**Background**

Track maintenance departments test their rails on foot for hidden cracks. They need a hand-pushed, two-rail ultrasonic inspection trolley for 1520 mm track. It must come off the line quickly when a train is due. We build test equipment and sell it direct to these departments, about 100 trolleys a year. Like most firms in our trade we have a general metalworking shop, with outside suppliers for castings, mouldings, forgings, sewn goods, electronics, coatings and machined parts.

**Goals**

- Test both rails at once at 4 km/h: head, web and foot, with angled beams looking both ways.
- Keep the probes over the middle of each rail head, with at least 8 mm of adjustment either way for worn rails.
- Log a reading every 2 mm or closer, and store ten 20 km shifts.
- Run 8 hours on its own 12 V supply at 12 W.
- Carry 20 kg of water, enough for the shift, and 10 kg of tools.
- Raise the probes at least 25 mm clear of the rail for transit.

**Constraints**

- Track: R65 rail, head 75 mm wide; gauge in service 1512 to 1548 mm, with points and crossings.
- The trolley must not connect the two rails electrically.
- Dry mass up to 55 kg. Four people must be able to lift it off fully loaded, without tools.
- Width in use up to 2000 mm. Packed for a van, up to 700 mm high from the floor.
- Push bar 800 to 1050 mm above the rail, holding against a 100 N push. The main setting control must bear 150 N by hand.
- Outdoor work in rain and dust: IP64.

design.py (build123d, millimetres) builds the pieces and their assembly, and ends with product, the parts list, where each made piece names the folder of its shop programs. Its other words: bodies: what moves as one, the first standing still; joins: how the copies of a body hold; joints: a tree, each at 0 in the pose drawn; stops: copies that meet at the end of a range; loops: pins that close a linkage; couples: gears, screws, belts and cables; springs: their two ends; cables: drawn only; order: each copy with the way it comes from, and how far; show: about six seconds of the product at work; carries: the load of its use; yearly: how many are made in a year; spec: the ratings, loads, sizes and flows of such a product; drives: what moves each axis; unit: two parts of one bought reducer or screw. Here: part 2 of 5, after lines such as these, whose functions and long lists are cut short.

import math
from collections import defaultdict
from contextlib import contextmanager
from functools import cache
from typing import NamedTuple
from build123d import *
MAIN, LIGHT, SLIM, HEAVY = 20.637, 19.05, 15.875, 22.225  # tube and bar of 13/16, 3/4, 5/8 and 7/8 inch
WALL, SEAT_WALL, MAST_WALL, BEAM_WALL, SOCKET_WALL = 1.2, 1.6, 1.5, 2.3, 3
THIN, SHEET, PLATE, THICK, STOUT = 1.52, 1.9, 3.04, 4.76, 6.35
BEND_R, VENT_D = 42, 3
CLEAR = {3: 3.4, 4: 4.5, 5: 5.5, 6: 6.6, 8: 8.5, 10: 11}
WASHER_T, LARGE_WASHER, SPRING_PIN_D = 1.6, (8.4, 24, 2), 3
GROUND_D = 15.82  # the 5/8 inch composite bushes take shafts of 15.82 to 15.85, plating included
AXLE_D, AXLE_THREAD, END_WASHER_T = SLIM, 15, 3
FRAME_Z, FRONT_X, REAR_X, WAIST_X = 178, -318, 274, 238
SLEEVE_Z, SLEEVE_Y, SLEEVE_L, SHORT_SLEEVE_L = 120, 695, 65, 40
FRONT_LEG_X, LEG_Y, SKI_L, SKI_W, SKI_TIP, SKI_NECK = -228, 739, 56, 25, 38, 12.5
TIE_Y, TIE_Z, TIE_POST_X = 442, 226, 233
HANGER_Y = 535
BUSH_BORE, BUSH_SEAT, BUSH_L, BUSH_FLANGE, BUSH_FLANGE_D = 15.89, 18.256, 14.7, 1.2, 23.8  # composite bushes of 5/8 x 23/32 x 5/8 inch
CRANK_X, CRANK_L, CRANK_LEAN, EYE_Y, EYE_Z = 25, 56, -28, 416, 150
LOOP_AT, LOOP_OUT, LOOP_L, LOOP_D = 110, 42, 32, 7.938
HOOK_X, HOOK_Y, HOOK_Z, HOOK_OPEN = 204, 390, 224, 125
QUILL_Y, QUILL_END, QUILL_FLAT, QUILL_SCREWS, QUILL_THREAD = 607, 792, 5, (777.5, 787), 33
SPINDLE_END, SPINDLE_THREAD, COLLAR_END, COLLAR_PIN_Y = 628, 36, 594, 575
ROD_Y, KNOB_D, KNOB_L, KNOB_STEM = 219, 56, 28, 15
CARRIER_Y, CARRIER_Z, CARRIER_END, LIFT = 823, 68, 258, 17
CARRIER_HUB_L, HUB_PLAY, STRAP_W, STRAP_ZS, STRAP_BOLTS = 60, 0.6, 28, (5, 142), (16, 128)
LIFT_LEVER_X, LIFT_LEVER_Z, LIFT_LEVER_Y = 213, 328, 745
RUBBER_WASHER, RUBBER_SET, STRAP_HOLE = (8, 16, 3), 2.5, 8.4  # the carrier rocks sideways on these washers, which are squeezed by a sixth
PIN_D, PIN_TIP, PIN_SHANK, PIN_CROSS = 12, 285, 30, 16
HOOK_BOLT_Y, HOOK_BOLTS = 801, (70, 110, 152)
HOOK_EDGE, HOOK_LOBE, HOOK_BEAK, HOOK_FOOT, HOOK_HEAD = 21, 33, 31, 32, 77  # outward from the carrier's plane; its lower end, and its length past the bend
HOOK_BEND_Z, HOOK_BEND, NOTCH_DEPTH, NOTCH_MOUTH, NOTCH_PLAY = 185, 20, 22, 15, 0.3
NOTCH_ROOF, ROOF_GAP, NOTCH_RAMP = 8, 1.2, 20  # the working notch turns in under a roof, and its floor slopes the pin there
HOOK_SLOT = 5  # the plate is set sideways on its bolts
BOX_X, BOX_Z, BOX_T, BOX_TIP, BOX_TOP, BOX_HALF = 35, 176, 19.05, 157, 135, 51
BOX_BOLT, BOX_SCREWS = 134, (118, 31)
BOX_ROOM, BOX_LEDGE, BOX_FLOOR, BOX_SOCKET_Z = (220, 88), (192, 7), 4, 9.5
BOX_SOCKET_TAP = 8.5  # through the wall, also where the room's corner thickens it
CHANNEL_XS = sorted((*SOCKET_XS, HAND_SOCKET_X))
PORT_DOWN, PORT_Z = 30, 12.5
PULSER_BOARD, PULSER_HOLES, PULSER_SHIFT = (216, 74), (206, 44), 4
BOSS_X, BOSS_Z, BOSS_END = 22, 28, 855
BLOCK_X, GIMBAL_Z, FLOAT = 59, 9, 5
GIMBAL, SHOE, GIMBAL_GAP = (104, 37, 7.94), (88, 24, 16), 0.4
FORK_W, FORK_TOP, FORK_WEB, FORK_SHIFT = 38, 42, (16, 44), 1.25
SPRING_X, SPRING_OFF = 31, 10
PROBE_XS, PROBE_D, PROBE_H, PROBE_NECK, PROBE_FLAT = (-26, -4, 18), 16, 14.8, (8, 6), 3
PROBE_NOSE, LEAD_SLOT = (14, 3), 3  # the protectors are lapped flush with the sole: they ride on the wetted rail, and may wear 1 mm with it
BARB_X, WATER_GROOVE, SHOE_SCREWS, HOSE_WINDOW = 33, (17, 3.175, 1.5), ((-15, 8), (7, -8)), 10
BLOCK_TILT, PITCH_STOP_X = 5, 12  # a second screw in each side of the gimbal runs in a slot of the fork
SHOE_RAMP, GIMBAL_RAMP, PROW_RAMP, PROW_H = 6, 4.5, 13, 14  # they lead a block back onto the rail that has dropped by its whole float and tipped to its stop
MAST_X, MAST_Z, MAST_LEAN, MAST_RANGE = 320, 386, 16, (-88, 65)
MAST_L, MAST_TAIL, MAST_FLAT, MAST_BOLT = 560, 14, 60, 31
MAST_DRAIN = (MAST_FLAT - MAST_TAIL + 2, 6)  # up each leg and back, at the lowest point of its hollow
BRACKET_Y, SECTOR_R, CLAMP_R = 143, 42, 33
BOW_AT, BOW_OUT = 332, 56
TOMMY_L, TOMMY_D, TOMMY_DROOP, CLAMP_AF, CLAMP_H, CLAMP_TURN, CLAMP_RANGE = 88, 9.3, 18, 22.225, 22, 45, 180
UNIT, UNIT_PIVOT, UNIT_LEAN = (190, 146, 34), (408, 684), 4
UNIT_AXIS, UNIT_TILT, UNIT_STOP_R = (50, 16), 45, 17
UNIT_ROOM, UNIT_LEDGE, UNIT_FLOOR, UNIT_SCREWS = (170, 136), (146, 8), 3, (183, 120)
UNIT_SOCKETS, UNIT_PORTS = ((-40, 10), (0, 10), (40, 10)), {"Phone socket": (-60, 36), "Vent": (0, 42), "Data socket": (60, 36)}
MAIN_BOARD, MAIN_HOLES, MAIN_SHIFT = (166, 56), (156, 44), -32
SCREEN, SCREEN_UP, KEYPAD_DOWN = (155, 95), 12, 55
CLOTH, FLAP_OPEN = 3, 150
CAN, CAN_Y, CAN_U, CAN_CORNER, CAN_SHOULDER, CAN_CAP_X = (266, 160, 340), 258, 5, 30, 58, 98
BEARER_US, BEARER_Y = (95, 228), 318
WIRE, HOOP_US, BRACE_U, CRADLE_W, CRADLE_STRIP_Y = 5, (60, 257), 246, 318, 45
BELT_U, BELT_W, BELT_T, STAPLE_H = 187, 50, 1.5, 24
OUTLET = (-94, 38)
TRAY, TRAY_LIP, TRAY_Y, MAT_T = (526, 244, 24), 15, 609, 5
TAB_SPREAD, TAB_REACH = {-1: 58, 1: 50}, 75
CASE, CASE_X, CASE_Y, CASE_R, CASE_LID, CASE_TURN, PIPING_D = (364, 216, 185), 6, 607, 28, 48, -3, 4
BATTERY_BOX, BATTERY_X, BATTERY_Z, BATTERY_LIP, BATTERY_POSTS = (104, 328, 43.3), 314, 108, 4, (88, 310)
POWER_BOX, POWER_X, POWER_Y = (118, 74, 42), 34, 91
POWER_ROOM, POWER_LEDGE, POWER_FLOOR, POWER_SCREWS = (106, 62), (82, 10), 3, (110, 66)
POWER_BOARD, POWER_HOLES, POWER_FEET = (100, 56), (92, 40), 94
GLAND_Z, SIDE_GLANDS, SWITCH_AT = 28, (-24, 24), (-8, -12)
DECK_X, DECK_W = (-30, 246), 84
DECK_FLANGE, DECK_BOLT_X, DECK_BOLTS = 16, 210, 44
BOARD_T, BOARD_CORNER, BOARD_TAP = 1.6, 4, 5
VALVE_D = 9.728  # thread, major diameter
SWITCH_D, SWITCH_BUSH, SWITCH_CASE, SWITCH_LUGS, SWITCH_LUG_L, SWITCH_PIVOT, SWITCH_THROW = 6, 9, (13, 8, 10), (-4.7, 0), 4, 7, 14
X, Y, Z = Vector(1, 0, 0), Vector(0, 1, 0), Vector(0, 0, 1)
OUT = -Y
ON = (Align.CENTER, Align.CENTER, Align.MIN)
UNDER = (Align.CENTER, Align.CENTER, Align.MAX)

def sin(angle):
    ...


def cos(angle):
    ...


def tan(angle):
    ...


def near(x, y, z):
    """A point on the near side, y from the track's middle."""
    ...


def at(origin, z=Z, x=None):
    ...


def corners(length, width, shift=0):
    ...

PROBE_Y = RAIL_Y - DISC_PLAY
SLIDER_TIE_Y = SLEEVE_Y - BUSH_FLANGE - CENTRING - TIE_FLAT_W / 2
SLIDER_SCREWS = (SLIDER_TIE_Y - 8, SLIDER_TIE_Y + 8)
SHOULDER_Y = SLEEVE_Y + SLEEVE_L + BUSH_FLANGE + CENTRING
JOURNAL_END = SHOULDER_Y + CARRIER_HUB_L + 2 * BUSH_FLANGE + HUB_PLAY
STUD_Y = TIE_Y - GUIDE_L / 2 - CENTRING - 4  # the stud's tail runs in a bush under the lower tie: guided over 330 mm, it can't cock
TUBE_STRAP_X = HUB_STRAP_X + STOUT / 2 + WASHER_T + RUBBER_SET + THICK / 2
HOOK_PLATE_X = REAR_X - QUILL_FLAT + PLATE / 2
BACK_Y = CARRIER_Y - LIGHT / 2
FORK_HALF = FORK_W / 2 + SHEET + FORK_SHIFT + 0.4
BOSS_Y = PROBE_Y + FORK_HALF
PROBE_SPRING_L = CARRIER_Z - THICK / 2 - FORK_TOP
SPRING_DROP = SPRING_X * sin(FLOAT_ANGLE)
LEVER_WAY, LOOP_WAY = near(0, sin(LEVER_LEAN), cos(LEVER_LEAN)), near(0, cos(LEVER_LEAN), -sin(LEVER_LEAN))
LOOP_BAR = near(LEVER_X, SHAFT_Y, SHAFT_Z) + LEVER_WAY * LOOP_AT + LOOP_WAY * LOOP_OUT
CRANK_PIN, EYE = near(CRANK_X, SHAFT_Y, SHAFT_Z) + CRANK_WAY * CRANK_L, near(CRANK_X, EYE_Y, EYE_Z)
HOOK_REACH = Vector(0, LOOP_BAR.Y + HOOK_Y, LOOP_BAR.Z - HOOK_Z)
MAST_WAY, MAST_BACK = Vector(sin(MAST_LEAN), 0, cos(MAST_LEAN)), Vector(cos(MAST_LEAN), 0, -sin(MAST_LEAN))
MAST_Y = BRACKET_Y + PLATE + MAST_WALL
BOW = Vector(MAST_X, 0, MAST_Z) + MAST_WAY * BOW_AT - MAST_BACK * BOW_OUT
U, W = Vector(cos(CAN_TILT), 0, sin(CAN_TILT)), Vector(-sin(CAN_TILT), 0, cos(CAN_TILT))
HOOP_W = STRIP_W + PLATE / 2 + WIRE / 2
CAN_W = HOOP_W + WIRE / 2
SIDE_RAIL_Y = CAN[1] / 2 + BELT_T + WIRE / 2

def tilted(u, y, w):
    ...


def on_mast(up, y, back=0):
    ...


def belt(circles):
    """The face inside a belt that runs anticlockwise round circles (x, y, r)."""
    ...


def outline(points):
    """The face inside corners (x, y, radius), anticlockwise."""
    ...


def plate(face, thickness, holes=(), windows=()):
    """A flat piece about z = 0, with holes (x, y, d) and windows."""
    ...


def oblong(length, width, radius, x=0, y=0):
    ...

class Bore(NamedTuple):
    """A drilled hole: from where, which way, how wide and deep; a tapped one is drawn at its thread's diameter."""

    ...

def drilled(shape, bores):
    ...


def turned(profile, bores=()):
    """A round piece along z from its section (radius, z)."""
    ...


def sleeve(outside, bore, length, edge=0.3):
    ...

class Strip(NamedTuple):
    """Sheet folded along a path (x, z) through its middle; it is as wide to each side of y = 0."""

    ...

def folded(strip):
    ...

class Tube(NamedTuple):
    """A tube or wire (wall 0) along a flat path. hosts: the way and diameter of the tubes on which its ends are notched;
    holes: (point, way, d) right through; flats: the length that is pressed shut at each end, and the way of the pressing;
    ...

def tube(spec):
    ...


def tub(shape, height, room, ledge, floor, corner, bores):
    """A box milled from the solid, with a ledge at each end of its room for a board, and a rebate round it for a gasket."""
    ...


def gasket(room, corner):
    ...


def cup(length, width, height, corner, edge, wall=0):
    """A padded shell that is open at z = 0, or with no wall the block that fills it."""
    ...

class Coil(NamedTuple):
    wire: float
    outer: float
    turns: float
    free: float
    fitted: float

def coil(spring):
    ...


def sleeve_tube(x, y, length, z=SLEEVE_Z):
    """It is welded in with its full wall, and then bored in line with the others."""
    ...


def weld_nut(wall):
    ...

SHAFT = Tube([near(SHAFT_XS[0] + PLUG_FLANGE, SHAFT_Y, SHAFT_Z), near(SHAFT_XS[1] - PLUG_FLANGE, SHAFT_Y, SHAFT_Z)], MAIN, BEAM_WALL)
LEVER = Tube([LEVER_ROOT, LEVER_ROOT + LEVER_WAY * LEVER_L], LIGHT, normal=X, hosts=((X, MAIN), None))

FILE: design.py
LOOP = Tube([LOOP_BAR - LOOP_WAY * (LOOP_OUT - LIGHT / 2), LOOP_BAR, LOOP_BAR - X * LOOP_L], LOOP_D, 0, LEVER_WAY, 12)
CRANK_TAP = [Bore(Vector(CRANK_L, 0, STOUT / 2), -Z, 5, STOUT, 0.8)]
EYE_AT = (TIE_Y - EYE_Y, EYE_Z - FRAME_Z)
EYE_TAP = [Bore(Vector(*EYE_AT, STOUT / 2), -Z, 5, STOUT, 0.8)]
HOOK_AT = (TIE_Y - HOOK_Y, HOOK_Z - TIE_Z)
HOOK_LUG_TAP = [Bore(Vector(*HOOK_AT, STOUT / 2), -Z, 6, STOUT, 1)]


def make_lever_shaft():
    return tube(SHAFT)


def make_shaft_nut():
    return turned(weld_nut(BEAM_WALL))


def make_spreader_lever():
    return tube(LEVER)


def make_lever_loop():
    return tube(LOOP)


def make_crank():
    return drilled(plate(belt([(0, 0, 17), (CRANK_L, 0, 9)]), STOUT, [(0, 0, MAIN + 0.3)]), CRANK_TAP)


def make_link_eye():
    return drilled(plate(belt([(0, 0, 16), (*EYE_AT, 9)]), STOUT, [(0, 0, LIGHT + 0.3)]), EYE_TAP)


def make_hook_lug():
    return drilled(plate(belt([(0, 0, 16), (*HOOK_AT, 10), (HOOK_AT[0] - 6, 18, 4)]), STOUT, [(0, 0, LIGHT + 0.3)]), HOOK_LUG_TAP)


def make_spreader_link():
    length = (EYE - CRANK_PIN).length
    return plate(belt([(0, 0, 9), (length, 0, 9)]), PLATE, [(0, 0, 6.25), (length, 0, 6.25)])


def make_spreader_hook():
    reach, r = HOOK_REACH.length, LOOP_D / 2
    shape = outline([(-10, -10, 9), (13, -10, 6), (20, r, 6), (reach + r, r, 1), (reach + r, -8, 1.5), (reach + r + 8, -8, 3), (reach + r + 8, r + 9, 9), (-10, r + 9, 9)])
    return plate(shape, PLATE, [(0, 0, 8.25)])


# ================================================================ Centring

JOURNAL_R = 5.97
STUD_SHOULDER, STUD_NECK = SHOULDER_Y - STUD_Y, JOURNAL_END - STUD_Y
STUD_L = STUD_NECK + AXLE_THREAD
STUD = [(0, 0), (GROUND_D / 2 - 1, 0), (GROUND_D / 2, 1), (GROUND_D / 2, STUD_SHOULDER), (JOURNAL_R, STUD_SHOULDER), (JOURNAL_R, STUD_NECK), (4, STUD_NECK), (4, STUD_L - 0.8), (3.2, STUD_L), (0, STUD_L)]
QUILL_L = QUILL_END - QUILL_Y
QUILL = [(0, QUILL_THREAD), (5, QUILL_THREAD), (5, 0), (GROUND_D / 2 - 0.6, 0), (GROUND_D / 2, 0.6), (GROUND_D / 2, QUILL_L - 0.6), (GROUND_D / 2 - 0.6, QUILL_L), (0, QUILL_L)]
STUD_FLATS = [(X, QUILL_FLAT, SLIDER_TIE_Y - 15 - STUD_Y, SLIDER_TIE_Y + 15 - STUD_Y)]
STUD_TAPS = [Bore(Vector(SLIM / 2, 0, y - STUD_Y), -X, 5, SLIM, 0.8) for y in SLIDER_SCREWS]
SLIDER_TIE_Z = SLEEVE_Z - QUILL_FLAT - WALL
SLIDER_TIE = Tube([near(FRONT_LEG_X - 9, SLIDER_TIE_Y, SLIDER_TIE_Z), near(REAR_X + 9, SLIDER_TIE_Y, SLIDER_TIE_Z)], LIGHT, flats=(20, 20, Z), vents=[(near(0, SLIDER_TIE_Y, SLIDER_TIE_Z), -Z)],
                  holes=[(near(x, y, SLIDER_TIE_Z), Z, CLEAR[5]) for x in (FRONT_LEG_X, REAR_X) for y in SLIDER_SCREWS])
SPINDLE_Y = HANGER_Y - SHORT_SLEEVE_L / 2 - BUSH_FLANGE - 0.15
SPINDLE_L, SPINDLE_HEAD, ROD_SPIGOT = SPINDLE_END - SPINDLE_Y, 12, 6.7
SPINDLE = [(0, -SPINDLE_HEAD - 10), (ROD_SPIGOT, -SPINDLE_HEAD - 10), (ROD_SPIGOT, -SPINDLE_HEAD), (SLIM / 2, -SPINDLE_HEAD), (SLIM / 2, 0), (JOURNAL_R, 0),
           (JOURNAL_R, SPINDLE_L - SPINDLE_THREAD - 0.5), (JOURNAL_R - 0.5, SPINDLE_L - SPINDLE_THREAD), (5, SPINDLE_L - SPINDLE_THREAD), (5, SPINDLE_L - 0.7), (4.3, SPINDLE_L), (0, SPINDLE_L)]
SPINDLE_PIN = [Bore(Vector(JOURNAL_R, 0, COLLAR_PIN_Y - SPINDLE_Y), -X, SPRING_PIN_D, 2 * JOURNAL_R)]
COLLAR_Y = HANGER_Y + SHORT_SLEEVE_L / 2 + BUSH_FLANGE + 0.15
COLLAR = sleeve(SLIM, 12, COLLAR_END - COLLAR_Y)
COLLAR_PIN = [Bore(Vector(SLIM / 2, 0, COLLAR_PIN_Y - COLLAR_Y), -X, SPRING_PIN_D, SLIM)]
KNOB_BOLT = 8
ROD = Tube([near(REAR_X, ROD_Y, SLEEVE_Z), near(REAR_X, SPINDLE_Y - SPINDLE_HEAD, SLEEVE_Z)], SLIM, normal=Z, holes=[(near(REAR_X, ROD_Y + KNOB_BOLT, SLEEVE_Z), Z, 4.1)])
KNOB_NECK, KNOB_GROOVES = 4, (12, 19)
KNOB = [(0, -KNOB_STEM), (ROD_SPIGOT - 0.6, -KNOB_STEM), (ROD_SPIGOT, 0.6 - KNOB_STEM), (ROD_SPIGOT, 0), (9, 0), (9, KNOB_NECK), (KNOB_D / 2 - 3, KNOB_NECK), (KNOB_D / 2, KNOB_NECK + 3),
        *(p for z in KNOB_GROOVES for p in ((KNOB_D / 2, z), (KNOB_D / 2 - 1.5, z), (KNOB_D / 2 - 1.5, z + 2), (KNOB_D / 2, z + 2))), (KNOB_D / 2, KNOB_L - 2), (KNOB_D / 2 - 2, KNOB_L), (0, KNOB_L)]
KNOB_HOLE = [Bore(Vector(ROD_SPIGOT, 0, -KNOB_BOLT), -X, 4.1, 2 * ROD_SPIGOT)]
GUSSET_BORES = [Bore(Vector(CARRIER_Y - y, 0, STOUT / 2), -Z, CLEAR[5], STOUT) for y in QUILL_SCREWS]
GUSSET_BORES += [Bore(Vector(CARRIER_Y - HOOK_BOLT_Y, z - SLEEVE_Z, STOUT / 2), -Z, 5, STOUT, 0.8) for z in HOOK_BOLTS]


def quill_features(hand):
    """Its flats and tapped holes: underneath (+x) for the tie, and toward the front for the gusset."""
    front = Y * -hand
    flats = [(X, QUILL_FLAT, SLIDER_TIE_Y - 15 - QUILL_Y, SLIDER_TIE_Y + 15 - QUILL_Y), (front, QUILL_FLAT, SHOULDER_Y - QUILL_Y, QUILL_L)]
    return flats, [Bore(way * (SLIM / 2) + Z * (y - QUILL_Y), -way, 5, SLIM, 0.8) for way, ys in ((X, SLIDER_SCREWS), (front, QUILL_SCREWS)) for y in ys]


def flatted(profile, flats, bores):
    """A turned piece with flats (the way they face, distance from the axis, from z, to z)."""
    with BuildPart() as part:
        add(turned(profile))
        for way, distance, start, end in flats:
            with Locations(at((0, 0, start), Z, way) * Pos(distance, 0, 0)):
                Box(SLIM, SLIM, end - start, align=(Align.MIN, Align.CENTER, Align.MIN), mode=Mode.SUBTRACT)
    return drilled(part.part, bores)


def make_pivot_stud():
    return flatted(STUD, STUD_FLATS, STUD_TAPS)


def make_near_quill():
    return flatted(QUILL, *quill_features(1))


def make_far_quill():
    return flatted(QUILL, *quill_features(-1))


def make_slider_tie():
    return tube(SLIDER_TIE)


def make_spindle():
    return turned(SPINDLE, SPINDLE_PIN)


def make_spindle_collar():
    return turned(COLLAR, COLLAR_PIN)


def make_centring_rod():
    return tube(ROD)


def make_centring_knob():
    return turned(KNOB, KNOB_HOLE)


def make_gusset():
    """About the carrier's plane at the quill's height; x points to the track's middle."""
    inner, edge = CARRIER_Y - SHOULDER_Y, CARRIER_Y - HOOK_BOLT_Y
    top, foot = HOOK_BOLTS[-1] + 11 - SLEEVE_Z, HOOK_BOLTS[0] - 11 - SLEEVE_Z
    shape = outline([(edge - 9, foot, 3), (edge + 9, foot, 3), (inner, -16, 3), (inner, 16, 3), (edge + 9, top, 3), (edge - 9, top, 3)])
    return drilled(plate(shape, STOUT), GUSSET_BORES)


def pin_on_head(lift):
    """How far along the hook plate's bent head the carrier's pin meets it, at that lift."""
    bend = (HOOK_PLATE_X - FRONT_LEG_X, HOOK_BEND_Z - SLEEVE_Z)
    return (bend[0] * sin(lift) - bend[1] * cos(lift) + CARRIER_Z - SLEEVE_Z) / cos(HOOK_BEND - lift)


def notch(seat):
    """The corners of a pocket whose floor is at that height, from the roof of its mouth to its tooth. The mouth opens outward."""
    r = PIN_D / 2 + NOTCH_PLAY
    return [(r, seat + NOTCH_DEPTH + NOTCH_MOUTH, 6), (r, seat, 6), (-r, seat, 6), (-r, seat + NOTCH_DEPTH, 3)]


def roofed_notch(seat):
    """A notch whose throat lies further out than its pocket, so that neither the probes' springs nor a jolt can lift the pin."""
    r, roof, foot = PIN_D / 2 + NOTCH_PLAY, seat + PIN_D + ROOF_GAP, -2
    inner, outer = r - NOTCH_ROOF, -r - NOTCH_ROOF
    return [(inner, seat + NOTCH_DEPTH + NOTCH_MOUTH, 3), (inner, roof, 0.5), (r, roof, 6), (r, seat, 6), (foot, seat, 6),
            (outer, seat + (foot - outer) * tan(NOTCH_RAMP), 6), (outer, seat + NOTCH_DEPTH, 3)]


HOOK_BACK, HOOK_LEAD = CARRIER_Y - QUILL_END - 1, 1.5 * PLATE * tan(HOOK_BEND / 2)
LOW_SEAT = CARRIER_Z - PIN_D / 2
HIGH_SEAT = pin_on_head(LIFT) - PIN_D / 2 / cos(HOOK_BEND - LIFT) - PLATE / 2 * tan(HOOK_BEND - LIFT)
MOUTH_LIFT = math.degrees((NOTCH_DEPTH + (NOTCH_MOUTH - PIN_D) / 2 + 0.3) / (HOOK_PLATE_X - FRONT_LEG_X))
THROAT_SWING = math.degrees(NOTCH_ROOF / (HOOK_PLATE_X - TUBE_STRAP_X))
THROAT_LIFT = THROAT_SWING * tan(NOTCH_RAMP)
# Below the bend, by height: the lobe stands out, and catches a carrier that slips from the hand
HOOK_LOWER = [(-HOOK_EDGE, HOOK_BEND_Z - HOOK_LEAD, 0), (-HOOK_EDGE, LOW_SEAT + NOTCH_DEPTH + NOTCH_MOUTH, 3), *roofed_notch(LOW_SEAT), (-HOOK_LOBE, LOW_SEAT + NOTCH_DEPTH + 1, 5),
              (-HOOK_LOBE, 52, 18), (-14, HOOK_FOOT, 12), (8, HOOK_FOOT + 2, 12), (HOOK_BACK, 54, 10), (HOOK_BACK, HOOK_BEND_Z - HOOK_LEAD, 0)]
# Above it, along the head: the beak stands out, and ends the lift
HOOK_UPPER = [(HOOK_BACK, HOOK_LEAD, 0), (HOOK_BACK, HOOK_HEAD, 26), (-HOOK_BEAK, HOOK_HEAD, 11), (-HOOK_BEAK, HIGH_SEAT + NOTCH_DEPTH + NOTCH_MOUTH, 2), *notch(HIGH_SEAT),
              (-HOOK_EDGE, HIGH_SEAT + NOTCH_DEPTH, 8), (-HOOK_EDGE, HOOK_LEAD, 0)]


def hook_slots():
    return [(Pos(CARRIER_Y - HOOK_BOLT_Y - HOOK_SLOT / 2, z) * SlotCenterToCenter(HOOK_SLOT, CLEAR[5])).face() for z in HOOK_BOLTS]


def hook_plate(hand):
    """Its lower notch holds the carrier's pin at work, its upper one holds it raised; its head is bent to follow the pin. x points to the track's middle."""
    foot = plate(outline(HOOK_LOWER), PLATE, windows=hook_slots())
    with BuildPart() as hook:
        add(foot)
        with BuildSketch(Plane.XZ.offset(HOOK_LEAD - HOOK_BEND_Z)):
            with Locations(((HOOK_BACK - HOOK_EDGE) / 2, 0)):
                Rectangle(HOOK_BACK + HOOK_EDGE, PLATE)
        revolve(axis=Axis((0, HOOK_BEND_Z - HOOK_LEAD, hand * 1.5 * PLATE), X * hand), revolution_arc=HOOK_BEND)
        with Locations(Pos(0, HOOK_BEND_Z) * Rot(hand * HOOK_BEND, 0, 0)):
            add(plate(outline(HOOK_UPPER), PLATE))
    return hook.part


def make_near_hook_plate():
    return hook_plate(-1)


def make_far_hook_plate():
    return hook_plate(1)


# ================================================================ Probe carriers

CARRIER_START = TUBE_STRAP_X + THICK / 2
CARRIER = Tube([near(CARRIER_START, CARRIER_Y, CARRIER_Z), near(CARRIER_END, CARRIER_Y, CARRIER_Z)], LIGHT, holes=[(near(CARRIER_END - PIN_CROSS, CARRIER_Y, CARRIER_Z), Z, SPRING_PIN_D)])
LIFT_LEVER = Tube([near(LIFT_LEVER_X, CARRIER_Y, CARRIER_Z), near(LIFT_LEVER_X, CARRIER_Y, LIFT_LEVER_Z), near(LIFT_LEVER_X, LIFT_LEVER_Y, LIFT_LEVER_Z)],
                  LIGHT, normal=X, hosts=((X, LIGHT), None))
CARRIER_HUB = sleeve_tube(FRONT_LEG_X, SHOULDER_Y + BUSH_FLANGE + HUB_PLAY / 2, CARRIER_HUB_L)
STRAP_TAPS = [Bore(Vector(0, z - SLEEVE_Z, STOUT / 2), -Z, 6, STOUT, 1) for z in STRAP_BOLTS]
STRAP_SLEEVE = sleeve(7.938, 6.1, THICK + 2 * RUBBER_SET, 0.2)
PIN_L, PIN_R, PIN_COLLAR = PIN_TIP - CARRIER_END, LIGHT / 2 - WALL - 0.15, 2
LATCH_PIN = [(0, -PIN_SHANK), (PIN_R - 0.6, -PIN_SHANK), (PIN_R, 0.6 - PIN_SHANK), (PIN_R, 0), (PIN_D / 2, PIN_COLLAR), (PIN_D / 2, PIN_L - 1.5), (PIN_D / 2 - 1.5, PIN_L), (0, PIN_L)]
LATCH_HOLE = [Bore(Vector(PIN_R, 0, -PIN_CROSS), -X, SPRING_PIN_D, 2 * PIN_R)]
BOSS = sleeve(MAIN, 8.1, BOSS_END - BOSS_Y, 0.6)
PIN_TAIL = BOSS_END - BOSS_Y + 14
PIN_HEAD, PIN_KEY, PIN_KEY_DEPTH = -2 * FORK_HALF - 2.5, 5.05, 4.5  # a 5 mm hexagon key holds the pin while its nut is turned
PIN_PILOT = Bore(Vector(0, 0, PIN_HEAD), Z, 5, PIN_KEY_DEPTH + 2)
ARM_PIN = [(0, PIN_HEAD), (7, PIN_HEAD), (7, -2 * FORK_HALF), (5, -2 * FORK_HALF), (5, 0), (4, 0), (4, PIN_TAIL - 0.8), (3.2, PIN_TAIL), (0, PIN_TAIL)]
SEAT_TAP = [Bore(Vector(0, 0, THICK / 2), -Z, 4, THICK, 0.7)]
BACK_TAP = [Bore(Vector(-45, -30, PLATE / 2), -Z, 3, PLATE, 0.5)]
PROBE_SPRING = Coil(1, 9.4, 9, 34, PROBE_SPRING_L)  # with its own weight a block bears 11.5 N, and the carrier's weight keeps its pin seated
HANGING_SPRING = PROBE_SPRING._replace(fitted=PROBE_SPRING_L + SPRING_DROP - 0.45)  # the same spring, as long as it stands on a raised carrier


def make_carrier_tube():
    return tube(CARRIER)


def make_lift_lever():
    return tube(LIFT_LEVER)


def make_carrier_hub():
    return tube(CARRIER_HUB)


def strap_outline(top):
    return oblong(STRAP_W, top - STRAP_ZS[0], 7, 0, (top + STRAP_ZS[0]) / 2 - SLEEVE_Z)


def make_hub_strap():
    return drilled(plate(strap_outline(STRAP_ZS[1]), STOUT), STRAP_TAPS)


def make_tube_strap():
    return plate(strap_outline(STRAP_ZS[1] - 3), THICK, [(0, z - SLEEVE_Z, STRAP_HOLE) for z in STRAP_BOLTS])


def make_strap_sleeve():
    return turned(STRAP_SLEEVE)


def make_back_plate():
    """About the side box's middle."""
    foot, lever = CARRIER_Z - 5 - BOX_Z, LIFT_LEVER_X + 4 - BOX_X
    shape = outline([(-155, foot, 2), (-121, foot, 2), (-121, -42, 6), (125, -42, 10), (150, -6, 8), (lever, -6, 2), (lever, 62, 2), (-108, 62, 14), (-150, 10, 10)])
    return drilled(plate(shape, PLATE, [(s * BOX_BOLT, 0, CLEAR[10]) for s in (-1, 1)], [oblong(190, 52, 14, 0, 8)]), BACK_TAP)


def make_boss_hanger():
    drop = BOSS_Z - CARRIER_Z
    shape = outline([(-22, drop - 8, 3), (4, drop - 8, 3), (4, -17, 3), (14, -9, 8), (14, 14, 12), (-15, 14, 12), (-22, -16, 10)])
    return plate(shape, PLATE, [(0, 0, LIGHT + 0.3)])


def make_boss():
    return turned(BOSS)


def make_arm_pin():
    with BuildPart() as pin:
        add(turned(ARM_PIN, [PIN_PILOT]))
        with BuildSketch(Plane.XY.offset(PIN_HEAD)):
            RegularPolygon(PIN_KEY / 2, 6, major_radius=False)
        extrude(amount=PIN_KEY_DEPTH, mode=Mode.SUBTRACT)
    return pin.part


def spring_y(e):
    return PROBE_Y + e * FORK_SHIFT + SPRING_OFF


def spring_seat(e):
    reach = BACK_Y - spring_y(e)
    return drilled(plate(outline([(-8, -reach, 0.5), (8, -reach, 0.5), (8, 8, 4), (-8, 8, 4)]), THICK), SEAT_TAP)


def make_front_spring_seat():
    return spring_seat(-1)


def make_rear_spring_seat():
    return spring_seat(1)


def make_latch_pin():
    return turned(LATCH_PIN, LATCH_HOLE)


def make_probe_spring():
    return coil(PROBE_SPRING)


def make_hanging_probe_spring():
    return coil(HANGING_SPRING)


# ================================================================ Probe blocks

FORK_Z, FORK_EYE = FORK_TOP - BOSS_Z, (BLOCK_X, GIMBAL_Z - BOSS_Z)
FORK_BEND = FORK_Z - 2 * SHEET
FORK_CHEEK = [(FORK_WEB[0], FORK_BEND, 0), (FORK_WEB[0], 9, 0), (-9, 9, 8), (-9, -9, 8), (22, -12, 10), (BLOCK_X - PITCH_STOP_X - 6, FORK_EYE[1] - 6, 4), (BLOCK_X + 7, FORK_EYE[1] - 6, 4),
              (BLOCK_X + 18, -12, 3), (BLOCK_X + 18, 6, 3), (FORK_WEB[1], 6, 0), (FORK_WEB[1], FORK_BEND, 0)]
FORK_HOLES = [(0, 0, 10.25), (*FORK_EYE, 4.25)]
PITCH_SLOT_AT, PITCH_SLOT = (BLOCK_X - PITCH_STOP_X, FORK_EYE[1]), (4 + 2 * PITCH_STOP_X * sin(BLOCK_TILT), 4.3)
FORK_SLOT, HOSE_X = (7.4, 4.6), BLOCK_X - BARB_X  # the rear block's hose comes down through the web
GIMBAL_WINDOW = (SHOE[0] + 0.6, SHOE[1] + 2 * GIMBAL_GAP)
GIMBAL_END, DOG_D = (GIMBAL[0] - GIMBAL_WINDOW[0]) / 2, 2.5
RAMP_FOOT, GIMBAL_CORNER = GIMBAL[0] / 2 - GIMBAL_RAMP, 7
PROW_X, PROW_TIP = GIMBAL_WINDOW[0] / 2, RAMP_FOOT + PROW_RAMP
GIMBAL_BORES = [Bore(Vector(x, s * GIMBAL[1] / 2, 0), Y * -s, 3, (GIMBAL[1] - GIMBAL_WINDOW[1]) / 2, 0.5) for x in (0, -PITCH_STOP_X) for s in (-1, 1)]
GIMBAL_BORES += [Bore(Vector(s * (PROW_X + length), 0, 0), X * -s, 4, length, 0.7) for s, length in ((-1, GIMBAL_END), (1, GIMBAL_END + 1.5))]
SHOE_CORNER, SHOE_LEAD = 4, 2
PROBE_SEATS = [(PROBE_D + 0.1, SHOE[2] - PROBE_NOSE[1]), (PROBE_NOSE[0] + 0.1, SHOE[2])]
PIVOT_SCREW_L, PIVOT_SCREW_SUNK = 8, 2
SHOE_TAPS = [Bore(Vector(x, y, SHOE[2]), -Z, 3, 8, 0.5) for x, y in SHOE_SCREWS] + [Bore(Vector(BARB_X, 0, SHOE[2]), -Z, 5, 13, 0.8)]
SHOE_WATER = Bore(Vector(BARB_X, 0, SHOE[2]), -Z, 2.5, SHOE[2])
SHOE_PIVOTS = [Bore(Vector(s * SHOE[0] / 2, 0, GIMBAL_Z), X * -s, DOG_D + 0.1, 4) for s in (-1, 1)]

def make_probe_fork():
    half = FORK_W / 2
    with BuildPart() as fork:
        with BuildSketch(Plane.YZ.offset(FORK_WEB[0])):
            for grow, mode in ((SHEET, Mode.ADD), (0, Mode.SUBTRACT)):
                top = FORK_Z - SHEET + grow
                add(outline([(half + grow, FORK_BEND, 0), (half + grow, top, SHEET + grow), (-half - grow, top, SHEET + grow), (-half - grow, FORK_BEND, 0)]), mode=mode)
        extrude(amount=FORK_WEB[1] - FORK_WEB[0])
        for y in (half, -half - SHEET):
            with BuildSketch(Plane.XZ.offset(y)):
                add(outline(FORK_CHEEK))
                for x, z, d in FORK_HOLES:
                    with Locations((x, z)):
                        Circle(d / 2, mode=Mode.SUBTRACT)
                with Locations(PITCH_SLOT_AT):
                    SlotOverall(*PITCH_SLOT, rotation=90, mode=Mode.SUBTRACT)
            extrude(amount=SHEET)
        with BuildSketch(Plane.XY.offset(FORK_Z)):
            with Locations(*[(SPRING_X, s * SPRING_OFF) for s in (-1, 1)]):
                SlotOverall(*FORK_SLOT)
            with Locations((HOSE_X, 0)):
                Circle(HOSE_WINDOW / 2)
        extrude(amount=-SHEET, mode=Mode.SUBTRACT)
    return fork.part


def ramps(length, z, rise):
    """The section of what comes off both ends of an underside at z."""
    return [Face(Wire.make_polygon([(s * (length / 2 - rise), 0, z), (s * length / 2, 0, z), (s * length / 2, 0, z + rise)])) for s in (-1, 1)]


def gimbal_outline():
    return oblong(PROW_TIP + GIMBAL[0] / 2, GIMBAL[1], GIMBAL_CORNER, (PROW_TIP - GIMBAL[0] / 2) / 2)


def make_gimbal():
    """Its +x end, which points away from the forks' pin, rises to a prow."""
    low = -GIMBAL[2] / 2
    with BuildPart() as gimbal:
        with BuildSketch(Plane.XY.offset(low)):
            add(gimbal_outline())
            RectangleRounded(*GIMBAL_WINDOW, SHOE_CORNER, mode=Mode.SUBTRACT)
        extrude(amount=PROW_H)
        with Locations((PROW_X, 0, -low)):
            Box(GIMBAL[0], GIMBAL[1], PROW_H, align=(Align.MAX, Align.CENTER, Align.MIN), mode=Mode.SUBTRACT)
        extrude([ramps(GIMBAL[0], low, GIMBAL_RAMP)[0], ramps(2 * PROW_TIP, low, PROW_RAMP)[1]], amount=GIMBAL[1], both=True, mode=Mode.SUBTRACT)
    return drilled(gimbal.part, GIMBAL_BORES)


def make_shoe():
    """It runs with its +x end, and the water, ahead."""
    with BuildPart() as shoe:
        with BuildSketch():
            RectangleRounded(*SHOE[:2], SHOE_CORNER)
        extrude(amount=SHOE[2])
        chamfer(shoe.edges().group_by(Axis.Z)[0], SHOE_LEAD)
        extrude(ramps(SHOE[0], 0, SHOE_RAMP), amount=SHOE[1], both=True, mode=Mode.SUBTRACT)
        with Locations(*[(x, 0, SHOE[2]) for x in PROBE_XS]):
            for d, depth in PROBE_SEATS:
                Cylinder(d / 2, depth, align=UNDER, mode=Mode.SUBTRACT)
        with BuildSketch(), Locations((BARB_X, 0)):  # the groove spreads the water over the transducers' width, and is shut at its ends
            SlotOverall(*WATER_GROOVE[:2], rotation=90)
        extrude(amount=WATER_GROOVE[2], mode=Mode.SUBTRACT)
    return drilled(shoe.part, [*SHOE_TAPS, SHOE_WATER, *SHOE_PIVOTS])


def probe_neck(play=0):
    """The flat on a transducer's neck keeps its beam along the rail."""
    with BuildSketch() as neck:
        Circle(PROBE_NECK[0] / 2 + play)
        with Locations((0, PROBE_FLAT + play / 2)):
            Rectangle(PROBE_D, PROBE_D, align=(Align.CENTER, Align.MIN), mode=Mode.SUBTRACT)
    return neck.sketch


def make_probe_cap():
    """Each window has a slot to the edge, so that the cap comes off past the leads."""
    with BuildPart() as cap:
        add(plate(oblong(64, SHOE[1], 3, PROBE_XS[1]), SHEET, [(x, y, CLEAR[3]) for x, y in SHOE_SCREWS], [Pos(x, 0) * probe_neck(0.3) for x in PROBE_XS]))
        with Locations(*[(x, -SHOE[1] / 2) for x in PROBE_XS]):
            Box(LEAD_SLOT, SHOE[1], SHEET, mode=Mode.SUBTRACT)
    return cap.part


def make_transducer():
    with BuildPart() as probe:
        Cylinder(PROBE_NOSE[0] / 2, PROBE_NOSE[1], align=ON)
        with Locations((0, 0, PROBE_NOSE[1])):
            Cylinder(PROBE_D / 2, PROBE_H - PROBE_NOSE[1], align=ON)
        with BuildSketch(Plane.XY.offset(PROBE_H)):
            add(probe_neck())
        extrude(amount=PROBE_NECK[1])
    return probe.part


# ================================================================ Side boxes

BOX_SLANT = Vector(BOX_HALF, BOX_TIP - BOX_TOP, 0).normalized()
BOX_LID_SCREWS = corners(2 * BOX_SCREWS[0], 2 * BOX_SCREWS[1])
BOX_CORNER = 6.5


def box_outline():
    return outline([(BOX_TIP, 0, 2), (BOX_TOP, BOX_HALF, 2), (-BOX_TOP, BOX_HALF, 2), (-BOX_TIP, 0, 2), (-BOX_TOP, -BOX_HALF, 2), (BOX_TOP, -BOX_HALF, 2)])


def box_port(hand):
    """Where the trunk's socket sits, at the end toward the carrier's pivot, and the way into the box."""
    x = BOX_TIP - (BOX_TIP - BOX_TOP) * PORT_DOWN / BOX_HALF
    return Vector(hand * x, -PORT_DOWN, PORT_Z), Vector(-hand * BOX_SLANT.X, BOX_SLANT.Y, 0)


BOX_TOP_BORES = [Bore(Vector(s * BOX_BOLT, 0, BOX_T), -Z, CLEAR[10], BOX_T) for s in (-1, 1)] + [Bore(Vector(x, y, BOX_T), -Z, 4, 10, 0.7) for x, y in BOX_LID_SCREWS]
BOX_TOP_BORES += [Bore(Vector(x, y, BOX_LEDGE[1]), -Z, 3, BOARD_TAP, 0.5) for x, y in corners(*PULSER_HOLES, PULSER_SHIFT)]


def box_side_bores(hand):
    port, way = box_port(hand)
    return [Bore(Vector(x, -BOX_HALF, BOX_SOCKET_Z), Y, 6, BOX_SOCKET_TAP, 0.75) for x in CHANNEL_XS] + [Bore(port, way, 8, 9, 1), Bore(port, way, 6, 41)]


def make_near_box():
    return tub(box_outline(), BOX_T, BOX_ROOM, BOX_LEDGE, BOX_FLOOR, BOX_CORNER, BOX_TOP_BORES + box_side_bores(-1))


def make_far_box():
    return tub(box_outline(), BOX_T, BOX_ROOM, BOX_LEDGE, BOX_FLOOR, BOX_CORNER, BOX_TOP_BORES + box_side_bores(1))


BOX_LID_HOLES = [(s * BOX_BOLT, 0, CLEAR[10]) for s in (-1, 1)] + [(x, y, CLEAR[4]) for x, y in BOX_LID_SCREWS]


def make_box_lid():
    return plate(box_outline(), PLATE, BOX_LID_HOLES)


def make_box_gasket():
    return gasket(BOX_ROOM, BOX_CORNER)


def board(size, holes):
    with BuildPart() as part:
        with BuildSketch():
            RectangleRounded(*size, BOARD_CORNER)
            with Locations(*corners(*holes)):
                Circle(1.6, mode=Mode.SUBTRACT)
        extrude(amount=BOARD_T)
    return part.part


def make_pulser_board():
    return board(PULSER_BOARD, PULSER_HOLES)


# ================================================================ Battery and power boxes

WALL_X, WALL_Y = BATTERY_BOX[0] / 2 - SHEET / 2, BATTERY_BOX[1] / 2 - SHEET / 2
BATTERY_WALL = Strip([(-WALL_Y, SHEET / 2 - WALL_X), (-WALL_Y, WALL_X), (WALL_Y, WALL_X), (WALL_Y, SHEET / 2 - WALL_X)], SHEET, BATTERY_BOX[2], [4, 4])
BATTERY_HOLES = [(x, y, CLEAR[4]) for x, y in corners(*BATTERY_POSTS)]
BATTERY, BATTERY_SHIFT = (67, 308, 37), 5  # two rows of five D cells under their fuse and thermistor, set aside from the ports
STANDOFF_L, BONDED_SEAL, BATTERY_GASKET_T = 45, (4.5, 7, 1), 4  # the lid seats on the standoffs, and squeezes its foam by a third
BATTERY_ROOM = STANDOFF_L + BONDED_SEAL[2]
BATTERY_PORT_X, BATTERY_PORTS = -38.5, {"Gland": 131, "Charging socket": 101, "Vent": 71}
RIB, RIB_X, PAD, PAD_YS = (298, 20), (BATTERY[0] + 1 + PLATE) / 2, (56, 20, 6), (-92, 92)
POWER_TOP_BORES = [Bore(Vector(x, y, POWER_BOX[2]), -Z, 3, 9, 0.5) for x, y in corners(*POWER_SCREWS)]
POWER_TOP_BORES += [Bore(Vector(x, y, POWER_LEDGE[1]), -Z, 3, BOARD_TAP, 0.5) for x, y in corners(*POWER_HOLES)]
POWER_TOP_BORES += [Bore(Vector(s * POWER_FEET / 2, 0, 0), Z, 4, 7.2, 0.7) for s in (-1, 1)]
POWER_EDGE, POWER_CORNER = 3, 7.5
POWER_WALL = (POWER_BOX[0] - POWER_ROOM[0]) / 2
POWER_GLANDS = [Bore(Vector(x, POWER_BOX[1] / 2, GLAND_Z), -Y, 12, POWER_WALL, 1.5) for x in SIDE_GLANDS] + [Bore(Vector(-POWER_BOX[0] / 2, 0, GLAND_Z), X, 12, POWER_WALL, 1.5)]
POWER_LID_HOLES = [(x, y, CLEAR[3]) for x, y in corners(*POWER_SCREWS)]
DECK_MIDDLE, DECK_HALF = sum(DECK_X) / 2, (DECK_W - PLATE) / 2
DECK_HOLES = [(DECK_BOLT_X, s * DECK_BOLTS / 2, CLEAR[5]) for s in (-1, 1)] + [(POWER_X + s * POWER_FEET / 2, 0, CLEAR[4]) for s in (-1, 1)]
DECK = Strip([(-DECK_HALF, -DECK_FLANGE), (-DECK_HALF, 0), (DECK_HALF, 0), (DECK_HALF, -DECK_FLANGE)], PLATE, DECK_X[1] - DECK_X[0], [PLATE, PLATE],
             [Bore(Vector(y, x - DECK_MIDDLE, PLATE), -Z, d, 2 * PLATE) for x, y, d in DECK_HOLES])


def battery_plate(holes=()):
    return plate(oblong(BATTERY_BOX[0] + 2 * BATTERY_LIP, BATTERY_BOX[1] + 2 * BATTERY_LIP, 6), PLATE, [*BATTERY_HOLES, *holes])


def make_battery_wall():
    return folded(BATTERY_WALL)


def make_battery_front():
    return plate(oblong(*BATTERY_BOX[1:], 0), SHEET)


def make_lid_rib():
    return plate(oblong(*RIB, 0), PLATE)


def make_cross_rib():
    return plate(oblong(2 * RIB_X - PLATE, RIB[1], 0), PLATE)


def make_battery_base():
    return battery_plate([(BATTERY_PORT_X, y, 12.3) for y in BATTERY_PORTS.values()])


def make_battery_lid():
    return battery_plate()


def make_battery_gasket():
    return plate(oblong(BATTERY_BOX[0] + 4, BATTERY_BOX[1] + 4, 2), BATTERY_GASKET_T, windows=[oblong(BATTERY_BOX[0] - 7, BATTERY_BOX[1] - 7, 2)])


def make_battery_pad():
    return plate(oblong(*PAD[:2], 3), PAD[2])


def make_power_box():
    return tub(oblong(*POWER_BOX[:2], POWER_EDGE), POWER_BOX[2], POWER_ROOM, POWER_LEDGE, POWER_FLOOR, POWER_CORNER, POWER_TOP_BORES + POWER_GLANDS)


def make_power_lid():
    return plate(oblong(*POWER_BOX[:2], POWER_EDGE), SHEET, [*POWER_LID_HOLES, (*SWITCH_AT, SWITCH_D + 0.2)])


def make_power_gasket():
    return gasket(POWER_ROOM, POWER_CORNER)


def make_power_board():
    return board(POWER_BOARD, POWER_HOLES)


def make_deck():
    return folded(DECK)


# ================================================================ Mast and display unit

MAST = Tube([on_mast(-MAST_TAIL, MAST_Y), on_mast(MAST_L, MAST_Y), on_mast(MAST_L, -MAST_Y), on_mast(-MAST_TAIL, -MAST_Y)], HEAVY, MAST_WALL, MAST_BACK, 48,
            holes=[(on_mast(up, s * MAST_Y, back), Y, d) for up, back, d in ((0, 0, CLEAR[8]), (MAST_BOLT, 0, CLEAR[8]), (*MAST_DRAIN, VENT_D)) for s in (-1, 1)], flats=(MAST_FLAT, MAST_FLAT, Y))
MAST_BOW = Tube([on_mast(BOW_AT, MAST_Y), on_mast(BOW_AT, MAST_Y, -BOW_OUT), on_mast(BOW_AT, -MAST_Y, -BOW_OUT), on_mast(BOW_AT, -MAST_Y)], LIGHT, 1.5, MAST_WAY, 35,
                hosts=((MAST_WAY, HEAVY), (MAST_WAY, HEAVY)))
MAST_TIP_W = math.pi * (HEAVY - MAST_WALL) / 2 + MAST_WALL
NUT_STRIP_T = 9.53
NUT_STRIP_TAPS = [Bore(Vector(0, y, NUT_STRIP_T / 2), -Z, 8, NUT_STRIP_T, 1.25) for y in (0, -CLAMP_R)]
CLAMP_STUD, TOMMY_Z, TOMMY_PIN = 20, 14, TOMMY_L - 5
CLAMP = [(0, -CLAMP_STUD), (3.2, -CLAMP_STUD), (4, 0.8 - CLAMP_STUD), (4, 0), (10, 0), (10, 5), (CLAMP_AF, 5), (CLAMP_AF, CLAMP_H), (9, CLAMP_H), (9, CLAMP_H + 3), (8, CLAMP_H + 4), (0, CLAMP_H + 4)]
CLAMP_HOLE = [Bore(Vector(0, CLAMP_AF / 2, TOMMY_Z), -Y, 9.5, CLAMP_AF)]
TOMMY = [(0, -2.5), (5, -2.5), (5.5, -2), (5.5, 0), (TOMMY_D / 2, 0), (TOMMY_D / 2, TOMMY_L - 1.2), (TOMMY_D / 2 - 1.2, TOMMY_L), (0, TOMMY_L)]
TOMMY_HOLE = [Bore(Vector(TOMMY_D / 2, 0, TOMMY_PIN), -X, SPRING_PIN_D, TOMMY_D)]
UNIT_BACK, UNIT_Z = UNIT_PIVOT[0] - UNIT_AXIS[1], UNIT_PIVOT[1] - UNIT_AXIS[0]
UNIT_SIDE = (UNIT[0] - UNIT_ROOM[0]) / 2
UNIT_LID_SCREWS = corners(*UNIT_SCREWS) + [(s * UNIT_SCREWS[0] / 2, 0) for s in (-1, 1)]
UNIT_TOP_BORES = [Bore(Vector(x, y, UNIT[2]), -Z, 3, 9, 0.5) for x, y in UNIT_LID_SCREWS]
UNIT_TOP_BORES += [Bore(Vector(x, y, UNIT_LEDGE[1]), -Z, 3, BOARD_TAP, 0.5) for x, y in corners(*MAIN_HOLES, MAIN_SHIFT)]
UNIT_TOP_BORES += [Bore(Vector(x, y, UNIT_FLOOR), -Z, d, UNIT_FLOOR) for spots, d in ((UNIT_SOCKETS, 8.2), (UNIT_PORTS.values(), 12.2)) for x, y in spots]
UNIT_PIVOTS = [Bore(Vector(s * UNIT[0] / 2, *UNIT_AXIS), X * -s, 5, UNIT_SIDE, 0.8) for s in (-1, 1)]
UNIT_STOPS = [bore._replace(start=bore.start - Y * UNIT_STOP_R) for bore in UNIT_PIVOTS]
UNIT_CORNER, UNIT_ROOM_CORNER, FRICTION_D = 8, 10, 20
FRICTION_RING = sleeve(FRICTION_D, CLEAR[5], CLOTH + 1)
COVER_DEPTH = UNIT[2] + 5
COVER_X, COVER_Y = UNIT[0] / 2 + CLOTH / 2, UNIT[1] / 2 + CLOTH / 2
COVER_BAND = Strip([(0.25, -COVER_Y), (COVER_X, -COVER_Y), (COVER_X, COVER_Y), (-COVER_X, COVER_Y), (-COVER_X, -COVER_Y), (-0.25, -COVER_Y)], CLOTH, COVER_DEPTH, [UNIT_CORNER] * 4,
                   [Bore(Vector(s * (COVER_X + CLOTH), COVER_DEPTH / 2 - UNIT_AXIS[1], UNIT_AXIS[0] - down), X * -s, d, 2 * CLOTH)
                    for s in (-1, 1) for down, d in ((0, FRICTION_D + 1), (UNIT_STOP_R, 6.5))])
COVER = (UNIT[0] + 2 * CLOTH, UNIT[1] + 2 * CLOTH)
COVER_FLAP = (*COVER, 8, UNIT_CORNER + CLOTH, 5)
UNIT_LID_HOLES = [(x, y, CLEAR[3]) for x, y in UNIT_LID_SCREWS]


def make_mast():
    with BuildPart() as frame:
        add(tube(MAST))
        with BuildSketch(Plane.XZ), Locations((MAST_L, 0)):
            SlotOverall(2 * MAST_L - 0.4, MAST_TIP_W + 0.4)
        extrude(amount=2 * MAST_Y + HEAVY, both=True, mode=Mode.INTERSECT)
    return frame.part


def make_mast_bow():
    return tube(MAST_BOW)


def arc_slot(radius, start, angle, width):
    with BuildSketch() as slot:
        with BuildLine():
            arc = CenterArc((0, 0), radius, start, angle)
        SlotArc(arc, width)
    return slot.sketch


def make_sector():
    """Its x is the trolley's when the mast stands at work; the slot's ends stop the mast."""
    slot = arc_slot(CLAMP_R, -90 + MAST_RANGE[0] + 0.35, MAST_RANGE[1] - MAST_RANGE[0] - 0.7, 8.4)
    bolt = (MAST_BOLT * sin(MAST_LEAN), MAST_BOLT * cos(MAST_LEAN), CLEAR[8])
    return plate(Face(Wire.make_circle(SECTOR_R)), PLATE, [(0, 0, 8.25), bolt], [slot])


def make_nut_strip():
    return drilled(plate(belt([(0, 0, 10), (0, -CLAMP_R, 10)]), NUT_STRIP_T), NUT_STRIP_TAPS)


def make_clamp_screw():
    with BuildPart() as clamp:
        with BuildSketch(Plane.XY.offset(-CLAMP_STUD)):
            RegularPolygon(CLAMP_AF / 2, 6, major_radius=False)
        extrude(amount=CLAMP_STUD + CLAMP_H + 4)
        add(turned(CLAMP), mode=Mode.INTERSECT)
    return drilled(clamp.part, CLAMP_HOLE)


def make_tommy_bar():
    return turned(TOMMY, TOMMY_HOLE)


def make_unit_lug():
    """About the unit's pivot; the slot's ends stop the pin in the unit's side."""
    bow, middle = (BOW.X - UNIT_PIVOT[0], BOW.Z - UNIT_PIVOT[1]), UNIT_LEAN - 90
    with BuildSketch() as shape:
        add(belt([(0, 0, 13), (*bow, 9), *((UNIT_STOP_R * cos(middle + a), UNIT_STOP_R * sin(middle + a), 8) for a in (-UNIT_TILT, 0, UNIT_TILT))]))
        with Locations(bow):
            Circle(LIGHT / 2 + 0.1, mode=Mode.SUBTRACT)
    return plate(shape.sketch, PLATE, [(0, 0, 5.3)], [arc_slot(UNIT_STOP_R, middle - UNIT_TILT + 0.8, 2 * UNIT_TILT - 1.6, CLEAR[5])])


def make_unit_housing():
    return tub(oblong(*UNIT[:2], UNIT_CORNER), UNIT[2], UNIT_ROOM, UNIT_LEDGE, UNIT_FLOOR, UNIT_ROOM_CORNER, UNIT_TOP_BORES + UNIT_PIVOTS + UNIT_STOPS)


def make_unit_panel():
    return plate(oblong(*UNIT[:2], UNIT_CORNER), SHEET, UNIT_LID_HOLES, [oblong(*SCREEN, 2, 0, SCREEN_UP), oblong(16, 5, 2, 0, -KEYPAD_DOWN)])


def make_unit_gasket():
    return gasket(UNIT_ROOM, UNIT_ROOM_CORNER)


def make_processor_board():
    return board(MAIN_BOARD, MAIN_HOLES)


def make_friction_ring():
    return turned(FRICTION_RING)


def make_cover_band():
    return folded(COVER_BAND)


def make_cover_back():
    return plate(oblong(*COVER, UNIT_CORNER + CLOTH), CLOTH, [(x, y, 22) for x, y in (*UNIT_SOCKETS, *UNIT_PORTS.values())])


def make_cover_flap():
    return cup(*COVER_FLAP, CLOTH)


def make_screen():
    with BuildPart() as screen:
        Box(SCREEN[0] + 10, SCREEN[1] + 9, 7, align=UNDER)
        Box(SCREEN[0] - 1, SCREEN[1] - 1, 1, align=ON)
        fillet(screen.edges().filter_by(Axis.Z), 2)
    return screen.part


def make_keypad():
    with BuildPart() as keypad:
        with BuildSketch():
            RectangleRounded(164, 24, 3)
        extrude(amount=1)
        with BuildSketch(Plane.XY.offset(1)):
            with GridLocations(20, 1, 8, 1):
                RectangleRounded(14, 14, 3)
        extrude(amount=0.8)
    return keypad.part


# ================================================================ Canisters and cradles

HOOP_Y, HOOP_CORNER, WIRE_R = SIDE_RAIL_Y + WIRE, 24, 8
STRIP_US = (HOOP_US[0] - 10, HOOP_US[1] + 10)


def hoop(u, way):
    """A wire under the canister and up both its sides, from the side rails at u down along way."""
    foot = tilted(u, CAN_Y, CRADLE_W) - way * ((CRADLE_W - HOOP_W) / way.dot(W))
    half = [(HOOP_Y, CRADLE_W + 6 - HOOP_W), (HOOP_Y, HOOP_CORNER), (HOOP_Y - HOOP_CORNER, 0)]
    return Tube([foot + OUT * y + way * (w / way.dot(W)) for y, w in half + [(-y, w) for y, w in half[::-1]]], WIRE, 0, way.cross(Y), WIRE_R)


BRACE = hoop(BRACE_U, Z)
SIDE_RAIL = Tube([tilted(u, CAN_Y + s * SIDE_RAIL_Y, CRADLE_W) for u, s in ((HOOP_US[1] + 6, 1), (CAN_U - WIRE / 2, 1), (CAN_U - WIRE / 2, -1), (HOOP_US[1] + 6, -1))], WIRE, 0, W, 20)
BELT_IN, BELT_OUT = CAN[1] / 2 + BELT_T / 2, SIDE_RAIL_Y + WIRE / 2 + BELT_T / 2
BELT_TOP, BELT_LOW = CAN_W + CAN[0] + BELT_T / 2 - CRADLE_W, STAPLE_H - WIRE / 2 - BELT_T / 2
BELT_HALF = [(BELT_OUT, STAPLE_H + 30), (BELT_OUT, BELT_LOW), (BELT_IN, BELT_LOW), (BELT_IN, BELT_TOP)]
BELT = Strip(BELT_HALF + [(-y, w) for y, w in BELT_HALF[::-1]], BELT_T, BELT_W, [WIRE / 2, WIRE / 2, CAN_CORNER, CAN_CORNER, WIRE / 2, WIRE / 2])
CAN_NECK_Z, CAN_NECK_D, CAN_WALL = CAN[2] - 22, 36, 1.5
CAN_RIB_XS, CAN_RIB_R, CAN_RIB_H, CAP_BAR = (-24, 42), 5, 2, (32, 8, 2.5)


def staple(side):
    """It stands on a side rail and takes the strap's end."""
    half = BELT_W / 2 + WIRE_R + 0.5
    return Tube([tilted(BELT_U + u, CAN_Y + side * SIDE_RAIL_Y, CRADLE_W + w) for u, w in ((-half, WIRE / 2), (-half, STAPLE_H), (half, STAPLE_H), (half, WIRE / 2))], WIRE, 0, Y, WIRE_R)


def make_strap_staple():
    return tube(staple(1))


def make_cradle_hoop():
    return tube(hoop(HOOP_US[0], W))


def make_cradle_brace():
    return tube(BRACE)


def make_cradle_rail():
    return tube(SIDE_RAIL)


def make_cradle_strip():
    return plate(oblong(STRIP_US[1] - STRIP_US[0], 20, 4, sum(STRIP_US) / 2), PLATE, [(u, 0, CLEAR[5]) for u in BEARER_US])


def make_canister_strap():
    return folded(BELT)


def canister_skin(wall):
    """It stands on z = 0 with its neck at +x; with a wall, the room inside."""
    length, width, height = CAN
    with BuildPart() as body:
        with Locations((0, 0, wall)):
            Box(length - 2 * wall, width - 2 * wall, height - 2 * wall, align=ON)
        fillet(body.edges().filter_by(Axis.X).group_by(Axis.Z)[-1], CAN_SHOULDER - wall)
        ends = [e for f in body.faces().filter_by(Axis.X) for e in f.edges()]
        fillet([*ends, *body.edges().filter_by(Axis.X).group_by(Axis.Z)[0]], CAN_CORNER - wall)
        with Locations(*[at((x, s * (width / 2 - CAN_SHOULDER), height - CAN_SHOULDER), X) for x in CAN_RIB_XS for s in (-1, 1)]):  # ribs over its shoulders
            Torus(CAN_SHOULDER + CAN_RIB_H - CAN_RIB_R, CAN_RIB_R - wall)
        with BuildPart(mode=Mode.SUBTRACT) as hollows:
            with Locations(*[(-18, s * 76, height + 4) for s in (-1, 1)]):
                Box(136 + 2 * wall, 118 + 2 * wall, 76 + 2 * wall)
            fillet(hollows.edges(), 16 + wall)
        with BuildSketch(Plane.XZ):
            with Locations((-18, height - 27)):
                SlotOverall(96 + 2 * wall, 22 + 2 * wall)
        extrude(amount=30, both=True, mode=Mode.SUBTRACT)
        with BuildPart(mode=Mode.SUBTRACT) as relief:
            with Locations((length / 2, 0, CAN_NECK_Z - wall)):
                Box(2 * (length / 2 - CAN_CAP_X + 36 + wall), 2 * width, 60, align=ON)
            fillet(relief.edges().filter_by(Axis.Y), 13 + wall)
        with Locations((CAN_CAP_X, 0, CAN_NECK_Z - 4)):
            Cylinder(CAN_NECK_D / 2 - wall, 20 + wall, align=ON)
    return body.part


def make_canister():
    with BuildPart() as canister:
        add(canister_skin(0))
        add(canister_skin(CAN_WALL), mode=Mode.SUBTRACT)
        with Locations((*OUTLET, 0)):
            Cylinder(8, 9, align=ON)
        with Locations((*OUTLET, 0)):
            Cylinder(VALVE_D / 2, 9, align=ON, mode=Mode.SUBTRACT)
    return canister.part


def make_canister_cap():
    with BuildPart() as cap:
        Cylinder(22, 18, align=ON)
        fillet(cap.edges().sort_by(Axis.Z)[-1], 4)
        with PolarLocations(22.6, 24):
            Cylinder(1.2, 13, align=ON, mode=Mode.SUBTRACT)
        with BuildSketch(Plane.XY.offset(18)):
            SlotOverall(*CAP_BAR[:2])
        extrude(amount=CAP_BAR[2], taper=20)
        Cylinder(CAN_NECK_D / 2, 15, align=ON, mode=Mode.SUBTRACT)
        Cylinder(0.6, 18 + CAP_BAR[2], align=ON, mode=Mode.SUBTRACT)
    return cap.part


# ================================================================ Trays and case

TRAY_HOLES = [(x - e * TAB_REACH, s * TAB_SPREAD[e]) for e, x in ((-1, FRONT_X), (1, REAR_X)) for s in (-1, 1)]
TRAY_BEND = 2 * SHEET
TRAY_RELIEF = TRAY_BEND + 1
CASE_BODY = (*CASE[:2], CASE[2] - CLOTH, CASE_R, 10)
CASE_TOP = (CASE[0] + 2 * CLOTH + 2, CASE[1] + 2 * CLOTH + 2, CASE_LID, CASE_R + CLOTH + 1, CLOTH + 1.5)
CASE_TAB = (128, 50, 2)
SEAM_D, SEAM_SUNK, HEM = 2, 0.3, (0.8, 5)


def make_tray():
    """Its end rims are turned in at the top."""
    length, width, height = TRAY
    x, y, low, high = (length - SHEET) / 2, (width - SHEET) / 2, SHEET / 2, height - SHEET / 2
    ends, sides = [(x, low), (x, high), (length / 2 - TRAY_LIP, high)], [(y, low), (y, height)]
    with BuildPart() as tray:
        for turn, rim, run in ((0, ends, width), (90, sides, length)):
            section = [(-u, z) for u, z in rim[::-1]] + rim
            add(folded(Strip(section, SHEET, run - 2 * TRAY_RELIEF, [SHEET] * (len(section) - 2))), rotation=(0, 0, turn))
        with Locations(*[(x, y, 0) for x, y in TRAY_HOLES]):
            Cylinder(CLEAR[5] / 2, SHEET, align=ON, mode=Mode.SUBTRACT)
    return tray.part


def make_tray_mat():
    return plate(oblong(TRAY[0] - 48, TRAY[1] - 30, 3, 6), MAT_T, [(x, y, 13) for x, y in TRAY_HOLES if x > 0])


def make_case():
    return cup(*CASE_BODY, CLOTH)


def make_case_lid():
    return cup(*CASE_TOP, CLOTH)


def make_piping(sizes, cord):
    """It lies in the seam round a lid's top."""
    length, width, height, corner, edge = sizes
    reach = (edge + cord / 2 - SEAM_SUNK) * sin(45) - edge
    with BuildPart() as piping:
        with BuildSketch(Plane.YZ):
            with Locations((width / 2 + reach, height + reach)):
                Circle(cord / 2)
        sweep(path=(Pos(0, 0, height + reach) * oblong(length + 2 * reach, width + 2 * reach, corner + reach)).outer_wire())
    return piping.part


def make_hem():
    """It binds the lid's lower edge, over the zip."""
    length, width, _, corner, _ = CASE_TOP
    return plate(oblong(length + 2 * HEM[0], width + 2 * HEM[0], corner + HEM[0]), HEM[1], windows=[oblong(length, width, corner)])


def make_welt(length):
    return rod(SEAM_D, 0, length)


def welts(sizes, angles):
    """Where the upright seams stand, at those angles round each corner."""
    length, width, _, corner, _ = sizes
    reach = corner + SEAM_D / 2 - SEAM_SUNK
    return [(i * (length / 2 - corner + reach * cos(a)), j * (width / 2 - corner + reach * sin(a))) for i, j in corners(2, 2) for a in angles]


def make_case_tab():
    length, width, thickness = CASE_TAB
    return plate(outline([(0, -width / 2, 1), (length - 16, -width / 2, 8), (length, 0, 14), (length - 16, width / 2, 8), (0, width / 2, 1)]), thickness)
